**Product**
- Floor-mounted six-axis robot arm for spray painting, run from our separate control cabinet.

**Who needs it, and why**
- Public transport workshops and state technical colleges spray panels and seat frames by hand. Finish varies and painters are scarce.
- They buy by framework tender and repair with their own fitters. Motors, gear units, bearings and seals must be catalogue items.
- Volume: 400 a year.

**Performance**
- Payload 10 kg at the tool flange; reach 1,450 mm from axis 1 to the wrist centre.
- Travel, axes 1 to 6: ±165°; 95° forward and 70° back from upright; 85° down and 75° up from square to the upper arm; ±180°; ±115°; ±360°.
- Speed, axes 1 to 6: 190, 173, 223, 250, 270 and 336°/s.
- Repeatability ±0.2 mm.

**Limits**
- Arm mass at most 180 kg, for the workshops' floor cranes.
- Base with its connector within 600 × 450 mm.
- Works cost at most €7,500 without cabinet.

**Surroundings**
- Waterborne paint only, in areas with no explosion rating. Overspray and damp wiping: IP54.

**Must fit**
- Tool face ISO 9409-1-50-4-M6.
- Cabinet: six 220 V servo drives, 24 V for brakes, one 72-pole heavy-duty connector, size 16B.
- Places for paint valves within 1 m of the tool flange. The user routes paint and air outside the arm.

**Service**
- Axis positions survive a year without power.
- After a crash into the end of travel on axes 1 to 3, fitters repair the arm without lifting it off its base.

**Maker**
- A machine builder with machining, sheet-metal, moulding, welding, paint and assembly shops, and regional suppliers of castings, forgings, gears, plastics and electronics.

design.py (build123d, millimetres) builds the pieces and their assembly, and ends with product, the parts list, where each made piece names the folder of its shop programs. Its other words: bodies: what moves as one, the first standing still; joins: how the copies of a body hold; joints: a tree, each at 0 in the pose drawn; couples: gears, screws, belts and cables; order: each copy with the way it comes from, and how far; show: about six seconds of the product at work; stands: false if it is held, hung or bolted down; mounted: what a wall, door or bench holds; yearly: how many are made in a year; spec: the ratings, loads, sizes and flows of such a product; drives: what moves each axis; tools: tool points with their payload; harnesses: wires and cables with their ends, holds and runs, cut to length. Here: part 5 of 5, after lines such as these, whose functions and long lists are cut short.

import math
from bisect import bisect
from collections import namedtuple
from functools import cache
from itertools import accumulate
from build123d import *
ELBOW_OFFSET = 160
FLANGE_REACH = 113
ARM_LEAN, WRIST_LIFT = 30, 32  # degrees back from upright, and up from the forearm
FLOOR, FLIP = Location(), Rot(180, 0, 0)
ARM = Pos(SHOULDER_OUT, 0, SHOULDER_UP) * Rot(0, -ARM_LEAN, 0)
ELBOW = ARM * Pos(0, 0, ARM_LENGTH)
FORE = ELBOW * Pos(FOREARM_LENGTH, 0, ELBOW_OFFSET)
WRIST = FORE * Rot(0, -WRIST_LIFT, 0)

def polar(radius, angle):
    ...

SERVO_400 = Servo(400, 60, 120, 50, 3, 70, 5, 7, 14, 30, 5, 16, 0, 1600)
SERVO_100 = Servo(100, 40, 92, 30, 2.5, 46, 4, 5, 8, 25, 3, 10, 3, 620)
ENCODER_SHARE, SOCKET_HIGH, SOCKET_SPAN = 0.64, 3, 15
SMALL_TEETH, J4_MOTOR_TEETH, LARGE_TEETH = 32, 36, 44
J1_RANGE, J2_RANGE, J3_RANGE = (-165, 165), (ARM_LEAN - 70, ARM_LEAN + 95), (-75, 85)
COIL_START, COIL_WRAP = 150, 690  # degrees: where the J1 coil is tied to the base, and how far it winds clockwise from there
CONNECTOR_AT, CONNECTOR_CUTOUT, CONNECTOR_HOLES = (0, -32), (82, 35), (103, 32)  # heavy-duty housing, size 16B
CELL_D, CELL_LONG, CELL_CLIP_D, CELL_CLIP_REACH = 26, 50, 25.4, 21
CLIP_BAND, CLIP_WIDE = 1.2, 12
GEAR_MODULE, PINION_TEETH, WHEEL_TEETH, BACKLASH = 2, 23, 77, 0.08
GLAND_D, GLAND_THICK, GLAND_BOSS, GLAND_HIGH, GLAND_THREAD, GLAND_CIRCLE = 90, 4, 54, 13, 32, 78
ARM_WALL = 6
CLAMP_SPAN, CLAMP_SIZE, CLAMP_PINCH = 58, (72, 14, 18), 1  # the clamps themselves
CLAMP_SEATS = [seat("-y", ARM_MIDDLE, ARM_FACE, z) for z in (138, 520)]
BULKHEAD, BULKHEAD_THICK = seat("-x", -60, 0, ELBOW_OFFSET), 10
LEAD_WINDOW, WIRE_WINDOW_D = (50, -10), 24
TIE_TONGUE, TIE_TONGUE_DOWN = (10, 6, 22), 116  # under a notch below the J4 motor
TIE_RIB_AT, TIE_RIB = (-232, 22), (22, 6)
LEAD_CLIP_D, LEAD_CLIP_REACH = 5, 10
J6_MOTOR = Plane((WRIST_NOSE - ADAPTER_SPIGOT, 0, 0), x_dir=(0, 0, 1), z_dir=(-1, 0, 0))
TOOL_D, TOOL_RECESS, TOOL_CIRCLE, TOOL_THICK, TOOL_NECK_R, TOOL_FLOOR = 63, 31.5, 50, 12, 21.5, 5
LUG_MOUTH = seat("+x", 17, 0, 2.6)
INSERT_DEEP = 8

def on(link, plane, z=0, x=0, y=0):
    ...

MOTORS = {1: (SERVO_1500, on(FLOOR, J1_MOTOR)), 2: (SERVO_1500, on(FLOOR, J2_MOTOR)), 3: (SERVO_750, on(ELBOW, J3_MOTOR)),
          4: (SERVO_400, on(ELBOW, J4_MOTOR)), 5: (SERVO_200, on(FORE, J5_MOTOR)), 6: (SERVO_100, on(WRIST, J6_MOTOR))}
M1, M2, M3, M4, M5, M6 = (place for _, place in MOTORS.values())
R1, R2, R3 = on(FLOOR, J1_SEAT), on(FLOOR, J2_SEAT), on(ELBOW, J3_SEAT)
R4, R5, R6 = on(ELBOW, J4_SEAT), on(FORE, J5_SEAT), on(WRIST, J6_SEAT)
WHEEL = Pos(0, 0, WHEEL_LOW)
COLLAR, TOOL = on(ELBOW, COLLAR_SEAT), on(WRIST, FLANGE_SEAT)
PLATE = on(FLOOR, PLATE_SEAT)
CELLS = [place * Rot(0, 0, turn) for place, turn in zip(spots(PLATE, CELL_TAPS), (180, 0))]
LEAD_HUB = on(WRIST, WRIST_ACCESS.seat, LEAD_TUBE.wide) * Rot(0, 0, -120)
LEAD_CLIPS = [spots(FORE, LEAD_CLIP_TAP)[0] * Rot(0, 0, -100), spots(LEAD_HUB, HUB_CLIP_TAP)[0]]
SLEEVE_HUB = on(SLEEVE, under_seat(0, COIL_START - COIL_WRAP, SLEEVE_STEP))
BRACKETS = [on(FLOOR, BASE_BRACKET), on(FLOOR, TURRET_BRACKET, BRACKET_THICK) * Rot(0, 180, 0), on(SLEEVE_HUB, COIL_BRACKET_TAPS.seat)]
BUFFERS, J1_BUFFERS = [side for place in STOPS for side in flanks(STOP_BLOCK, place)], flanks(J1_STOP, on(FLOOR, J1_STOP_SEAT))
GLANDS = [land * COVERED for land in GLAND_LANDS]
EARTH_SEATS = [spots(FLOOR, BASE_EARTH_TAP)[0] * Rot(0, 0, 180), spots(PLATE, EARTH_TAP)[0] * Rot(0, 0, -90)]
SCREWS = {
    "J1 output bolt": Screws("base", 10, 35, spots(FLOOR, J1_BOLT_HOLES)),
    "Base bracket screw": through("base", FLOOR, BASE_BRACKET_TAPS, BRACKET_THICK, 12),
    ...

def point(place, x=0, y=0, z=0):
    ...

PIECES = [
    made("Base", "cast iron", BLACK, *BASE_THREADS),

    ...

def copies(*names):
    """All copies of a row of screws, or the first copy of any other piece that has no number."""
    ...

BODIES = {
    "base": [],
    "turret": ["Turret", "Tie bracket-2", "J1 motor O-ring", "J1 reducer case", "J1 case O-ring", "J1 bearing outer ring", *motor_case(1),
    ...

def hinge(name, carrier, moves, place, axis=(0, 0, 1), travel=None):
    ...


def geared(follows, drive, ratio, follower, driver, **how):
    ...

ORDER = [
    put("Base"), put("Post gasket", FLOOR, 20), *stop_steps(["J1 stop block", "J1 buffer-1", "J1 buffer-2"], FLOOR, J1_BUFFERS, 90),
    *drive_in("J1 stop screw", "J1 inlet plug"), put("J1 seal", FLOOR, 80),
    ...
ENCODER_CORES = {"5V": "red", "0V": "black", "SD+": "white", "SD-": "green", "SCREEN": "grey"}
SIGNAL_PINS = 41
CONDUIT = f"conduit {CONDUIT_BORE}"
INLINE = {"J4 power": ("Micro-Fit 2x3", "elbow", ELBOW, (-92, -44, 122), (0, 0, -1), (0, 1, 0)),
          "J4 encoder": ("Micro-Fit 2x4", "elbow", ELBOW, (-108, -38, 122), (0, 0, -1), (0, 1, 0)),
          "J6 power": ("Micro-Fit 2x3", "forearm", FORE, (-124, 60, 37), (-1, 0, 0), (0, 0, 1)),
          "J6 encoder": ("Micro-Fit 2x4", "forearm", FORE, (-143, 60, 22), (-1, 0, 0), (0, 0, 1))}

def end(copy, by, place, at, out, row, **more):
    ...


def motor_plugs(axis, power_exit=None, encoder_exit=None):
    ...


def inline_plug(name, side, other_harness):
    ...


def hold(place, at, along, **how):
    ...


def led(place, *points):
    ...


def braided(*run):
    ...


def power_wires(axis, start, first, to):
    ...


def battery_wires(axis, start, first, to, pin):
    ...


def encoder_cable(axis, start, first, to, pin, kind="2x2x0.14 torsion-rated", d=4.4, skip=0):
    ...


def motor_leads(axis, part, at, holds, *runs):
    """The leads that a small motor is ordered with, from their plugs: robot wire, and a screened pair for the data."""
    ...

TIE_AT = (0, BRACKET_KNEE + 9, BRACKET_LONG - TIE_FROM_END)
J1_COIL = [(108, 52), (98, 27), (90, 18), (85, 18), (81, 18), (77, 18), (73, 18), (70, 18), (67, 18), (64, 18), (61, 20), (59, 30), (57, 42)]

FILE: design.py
COIL_POINTS = [(*polar(radius, COIL_START - COIL_WRAP * k / (len(J1_COIL) + 1)), z) for k, (radius, z) in enumerate(J1_COIL, 1)]
ARM_HARNESS = {
    "name": "Arm", "after": "Lead clip-1",
    "ends": {
        "main": end("Connector plate-1", "heavy-duty 72", PLATE, (*CONNECTOR_AT, -INSERT_DEEP), (0, 0, -1), (1, 0, 0), drawn="Main connector-1", amps=10),
        "earth": end("Earth screw-1", "ring M5", EARTH_SEATS[1], LUG_MOUTH.origin, (1, 0, 0), (0, 0, 1), drawn="Earth lug-2"),
        "base earth": end("Base earth screw-1", "ring M5", EARTH_SEATS[0], LUG_MOUTH.origin, (1, 0, 0), (0, 0, 1), drawn="Earth lug-1"),
        "backup": {"board": "Backup board-1", "ref": "J3"},
        **motor_plugs(1, (-1, 0, 0), (1, 0, 0)), **motor_plugs(2), **motor_plugs(3), **motor_plugs(5),
        **{name: inline_plug(name, 1, f"{name[:2]} leads") for name in INLINE},
    },
    "holds": {
        "box": hold(FLOOR, (-216, 0, 68), (1, 0, 0)),
        "base": hold(BRACKETS[0], TIE_AT, (-1, 0, 0), tie="Tie bracket-1"),
        "hub": hold(BRACKETS[2], TIE_AT, (-1, 0, 0), tie="Tie bracket-3"),
        "turret": hold(BRACKETS[1], TIE_AT, (1, 0, 0), tie="Tie bracket-2"),
        **{f"gland {k + 1}": hold(place, (0, 0, GLAND_HIGH + 4), (0, 0, 1), by=f"Conduit fitting-{k + 1}") for k, place in enumerate(GLANDS)},
        **{f"clamp {k + 1}": hold(on(ARM, face), (0, 0, -ARM_WALL - CLAMP_SIZE[2]), (0, 1, 0), by=f"Clamp cap-{k + 1}") for k, face in enumerate(CLAMP_SEATS)},
        "J2": hold(FLOOR, (120, 125, 365), (1, 0, 0)),
        "elbow": hold(ELBOW, (-10, -85, ELBOW_OFFSET), (0, 1, 0)),
        "J3": hold(ELBOW, (-5, 10, 62), (0, 1, 0)),
        "bulkhead": hold(on(ELBOW, BULKHEAD), (0, 9.5 - TIE_TONGUE_DOWN, 12), (0, 0, 1), tie="Elbow housing-1"),
        "forearm": hold(FORE, (TIE_RIB_AT[0], TIE_RIB_AT[1] + 8, 0), (1, 0, 0), tie="Forearm-1"),
    },
    "runs": [
        # The bight behind the box lets the connector plate come out far enough to change the cells.
        braided("main", 45, "box", 205, [-155, -38, 70], "base"),
        # The wires cross J1 in a coil in greased polyamide braid, which lies on the glide disc, and winds and unwinds like a clock spring.
        braided("base", 960, *led(FLOOR, *COIL_POINTS), "hub"),
        # From the hub upward they turn as one with the sleeve and the turret, and are not twisted.
        braided("hub", 420, *led(SLEEVE_HUB, (-36, 32, 88), (-20, 4, 55)), [0, 0, 130], [0, 0, 285], [22, 8, 338], "turret"),
        ["earth", 105, [-255, -55, 92], "box"],
        ["base earth", 115, [-88, 75, 138], [-86, 80, 92], "base"],
        ["backup", 90, "box"],
        braided("turret", 415, [125, 30, 345], [70, 50, 308], [-30, 52, 306], [-47, 53, 335], [-47, 53, 415], "J1 power"),
        braided("turret", 422, [130, -5, 340], [80, -35, 305], [-25, -50, 304], [-47, -53, 335], [-47, -53, 415], "J1 encoder"),
        braided("turret", 215, [125, 35, 365], [85, 70, 374], [80, 105, 374], "J2"),
        ["J2", 65, "J2 power"],
        ["J2", 85, [165, 127, 368], "J2 encoder"],
        braided("turret", 315, [135, -10, 352], [95, -45, 325], [25, -50, 316], [0, -95, 310], "gland 1"),
        {"via": ["gland 1", 460, [0, -235, 325], [92, -260, 422], [133, -230, 503], [96, -195, 533], "clamp 1",
                 390, *led(ARM, (-56, -180, 330)), "clamp 2",
                 390, [-115, -195, 957], [-169, -235, 1041], [-209, -235, 1090], [-235, -205, 1135], "gland 2"], "cover": CONDUIT},
        braided("gland 2", 33, "elbow", 165, *led(ELBOW, (-12, -48, 135), (-10, -42, 88), (-6, -24, 64)), "J3"),
        ["J3", 78, "J3 power"],
        ["J3", 80, *led(ELBOW, (-7, 50, 60)), "J3 encoder"],
        braided("elbow", 190, *led(ELBOW, (-20, -48, 135), (-24, -43, 88), (-30, -20, 60), (-48, -3, 54)), "bulkhead"),
        braided("bulkhead", 685, *led(ELBOW, (-112, 0, 62), (-136, 0, 95), (-139, 0, 125), (-128, 0, 150), (-104, 0, ELBOW_OFFSET), (136, 0, ELBOW_OFFSET)),
                *led(FORE, (-320, 8, 0)), "forearm"),
        ["bulkhead", 95, *led(ELBOW, (-92, -30, 78)), "J4 power"],
        ["bulkhead", 95, *led(ELBOW, (-104, -24, 74)), "J4 encoder"],
        ["forearm", 56, "J5 encoder"],
        ["forearm", 76, "J5 power"],
        ["forearm", 96, "J6 encoder"],
        ["forearm", 118, "J6 power"],
    ],
    # The earth wires go to the insert's leading earth contacts, which count here as pins 71 and 72
    "wires": [["PE", "main.72", "earth.1", "AWG14 green-yellow", 0], ["PE", "main.71", "base earth.1", "AWG14 green-yellow", 0],
              *(wire for axis in MOTORS for wire in power_wires(axis, "main", 6 * axis - 5, f"J{axis} power")),
              *(wire for axis in MOTORS for wire in battery_wires(axis, "backup", 2 * axis - 1, f"J{axis} encoder", 6))],
    "cables": [encoder_cable(axis, "main", SIGNAL_PINS + len(ENCODER_CORES) * (axis - 1), f"J{axis} encoder", 1) for axis in MOTORS],
}

J4_LEADS = motor_leads(4, "encoder", (0, ENCODER_SHARE * SERVO_400.frame / 2, 109), {"window": hold(on(ELBOW, BULKHEAD), (*LEAD_WINDOW, 0), (0, 0, 1))},
                       ["J4 power", 45, "window", 145, *led(ELBOW, (-20, -60, 125), (30, -44, 105)), "motor"], ["J4 encoder", 65, "window"])
# The J6 leads cross J5 in a sleeved coil of a turn and a half under the far cover, which winds and unwinds like a clock spring.
J5_COIL = [(6, 59, 41), (29, 60, 31), (42, 61, 8), (38, 62, -17), (19, 62, -35), (-6, 63, -42), (-33, 64, -42), (-58, 65, -35),
           (-76, 65, -16), (-79, 66, 10), (-65, 67, 31), (-41, 68, 42), (-15, 68, 43), (10, 69, 34), (26, 70, 13)]
J6_LEADS = motor_leads(6, "stator", (0, SERVO_100.frame / 2, J6_MOTOR.origin.X),
                       {name: hold(LEAD_CLIPS[k], (LEAD_CLIP_REACH, 0, LEAD_CLIP_D / 2 + CLIP_BAND), (0, 1, 0), by=f"Lead clip-{k + 1}")
                        for k, name in enumerate(("clip", "wrist"))},
                       ["J6 power", 99, "clip"], ["J6 encoder", 119, "clip"], braided("clip", 412, *led(FORE, *J5_COIL), "wrist"),
                       ["wrist", 107, *led(LEAD_HUB, (19, 20, 8), (5, 21, 10), (-5, 12, 8), (-6, 1, 0), (-1, -3, -16)), "motor"])


def cell_harness(k, side):
    lead = end(f"Backup cell-{k}", "lead", CELLS[k - 1], (CELL_CLIP_REACH, side * CELL_LONG / 2, CELL_CLIP_D / 2 + CLIP_BAND), (0, side, 0), (1, 0, 0))
    return {"name": f"Cell {k} leads", "after": f"@cell {k}", "ends": {"cell": lead, "board": {"board": "Backup board-1", "ref": f"J{k}", "keyed": "either cell suits either socket"}},
            "runs": [["cell", 105, *led(CELLS[k - 1], (12, side * 36, 28), (-10, side * 10, 40)), "board"]],
            "wires": [[f"CELL{k}", "cell.1", "board.1", "AWG24 red", 0.001], ["GND", "cell.2", "board.2", "AWG24 black", 0.001]]}


RATINGS = {1: (410, 1225, 190), 2: (412, 1029, 173), 3: (167, 412, 223), 4: (63, 137, 250), 5: (34, 74, 270), 6: (17, 43, 336)}  # N m, N m, degrees a second

product = {
    "name": "Six-axis painting robot arm, 10 kg",
    "yearly": 400,
    "pieces": {name: entry for some in PIECES for name, entry in some.items()},
    "bodies": {body: copies(*names, *(name for name, row in SCREWS.items() if row.body == body)) for body, names in BODIES.items()},
    "joins": [[*copies(a, b), how] for a, b, how in (
        ("Rating plate", "Base", "glue"), ("Cover panel-1", "Cover frame-1", "glue"), ("Cover panel-2", "Cover frame-2", "glue"),
        ("J4 cable tube", "J4 collar", "glue"), ("Backup cell-1", "Cell clip-1", "clamp"), ("Backup cell-2", "Cell clip-2", "clamp"),
        *((f"Buffer-{k + 1}", f"Stop block-{k // 2 + 1}", "glue") for k in range(len(BUFFERS))), *((f"J1 buffer-{k}", "J1 stop block", "glue") for k in (1, 2)),
        *((f"Sleeve bush-{k}", "J1 sleeve", "press") for k in (1, 2)), ("Collar dowel", "J4 collar", "press"), ("J4 circlip", "J4 shaft", "snap"),
        ("Post gasket", "Base", "glue"), ("Post gasket", "J1 stop block", "press"), ("Lead tube", "Wrist body", "glue"), ("J6 seal", "J6 adapter", "press"),
        ("J1 sleeve", "Turret", "press"), ("Coil hub", "J1 sleeve", "clamp"), ("Glide disc", "Floor cover", "glue"),
        ("J1 seal", "Base", "press"), ("J2 seal", "Turret", "press"), ("J3 seal", "Elbow housing", "press"), ("J5 seal", "Wrist body", "press"),
        *((f"J1 bearing inner ring-{k}", "J1 centre pinion", "press") for k in (1, 2)), ("J4 bearing inner ring", "J4 shaft", "press"),
        ("J5 bearing outer ring", "Wrist body", "press"))],
    "joints": [
        hinge("J1", "base", "turret", R1, (0, 0, -1), list(J1_RANGE)),
        hinge("J2", "turret", "arm", R2, (0, 0, -1), list(J2_RANGE)),
        hinge("J3", "arm", "elbow", R3, (0, 0, -1), list(J3_RANGE)),
        hinge("J4", "elbow", "forearm", R4, (0, 0, 1), [-180, 180]),
        hinge("J5", "forearm", "wrist", FORE, (0, 1, 0), [WRIST_LIFT - 115, WRIST_LIFT + 115]),
        hinge("J6", "wrist", "flange", TOOL, (0, 0, 1), [-360, 360]),
        *(hinge(body, carrier, body, place) for body, carrier, place in (
            ("J1 input", "turret", WHEEL), ("J1 rotor", "turret", M1), ("J2 rotor", "turret", M2), ("J3 rotor", "elbow", M3), ("J4 input", "elbow", R4),
            ("J4 rotor", "elbow", M4), ("J5 input", "forearm", R5 * FLIP), ("J5 rotor", "forearm", M5), ("J6 rotor", "wrist", M6 * FLIP))),
    ],
    "couples": [
        geared("J1 input", "J1", 32.54, "J1 centre pinion", "J1 reducer carrier", unit=True),
        geared("J1 rotor", "J1 input", -WHEEL_TEETH / PINION_TEETH, "J1 pinion", "J1 wheel"),
        geared("J2 rotor", "J2", 121, "J2 input gear", "J2 reducer carrier", unit=True),
        geared("J3 rotor", "J3", -121, "J3 input gear", "J3 reducer carrier", unit=True),
        geared("J4 input", "J4", -80, "J4 wave generator", "J4 reducer output", unit=True),
        geared("J4 rotor", "J4 input", LARGE_TEETH / J4_MOTOR_TEETH, "Pulley 36T", "Pulley 44T", belt="J4 belt-1"),
        geared("J5 input", "J5", -80, "J5 wave generator", "J5 reducer output", unit=True),
        geared("J5 rotor", "J5 input", 1, "Pulley 32T-1", "Pulley 32T-2", belt="J5 belt-1"),
        geared("J6 rotor", "J6", -80, "J6 wave generator", "J6 reducer output", unit=True),
    ],
    "drives": [{"joint": f"J{axis}", "by": copies(f"J{axis} motor stator", f"J{axis} motor rotor"), "rated": rated, "peak": peak, "speed": speed, "brake": True}
               for axis, (rated, peak, speed) in RATINGS.items()],
    "tools": [{"on": "Tool flange-1", "at": point(WRIST, FLANGE_REACH), "payload_kg": 10}],
    "stands": False,
    "mounted": ["Base-1"],
    "order": ORDER,
    "harnesses": [ARM_HARNESS, J4_LEADS, J6_LEADS, cell_harness(1, -1), cell_harness(2, 1)],
    "show": [{"move": dict(zip(("J1", "J2", "J3", "J4", "J5", "J6"), angles)), "seconds": seconds} for angles, seconds in (
        ((-40, 55, -15, -75, -10, 75), 1.4), ((40, 55, -15, 75, -10, -75), 1.3), ((40, 65, 15, 48, -30, -48), 0.7),
        ((-40, 65, 15, -48, -30, 48), 1.3), ((0, 60, -10, 0, 100, 180), 1), ((0, 0, 0, 0, 0, 0), 1.2))],
    # The arm is not purged and has no rating for an explosive atmosphere: it is not for solvent booths.
    "spec": {"grams": 161000, "volts": 220, "ip": 54, "mates": [["Tool flange-1", f"PCD {TOOL_CIRCLE}"]]},
}
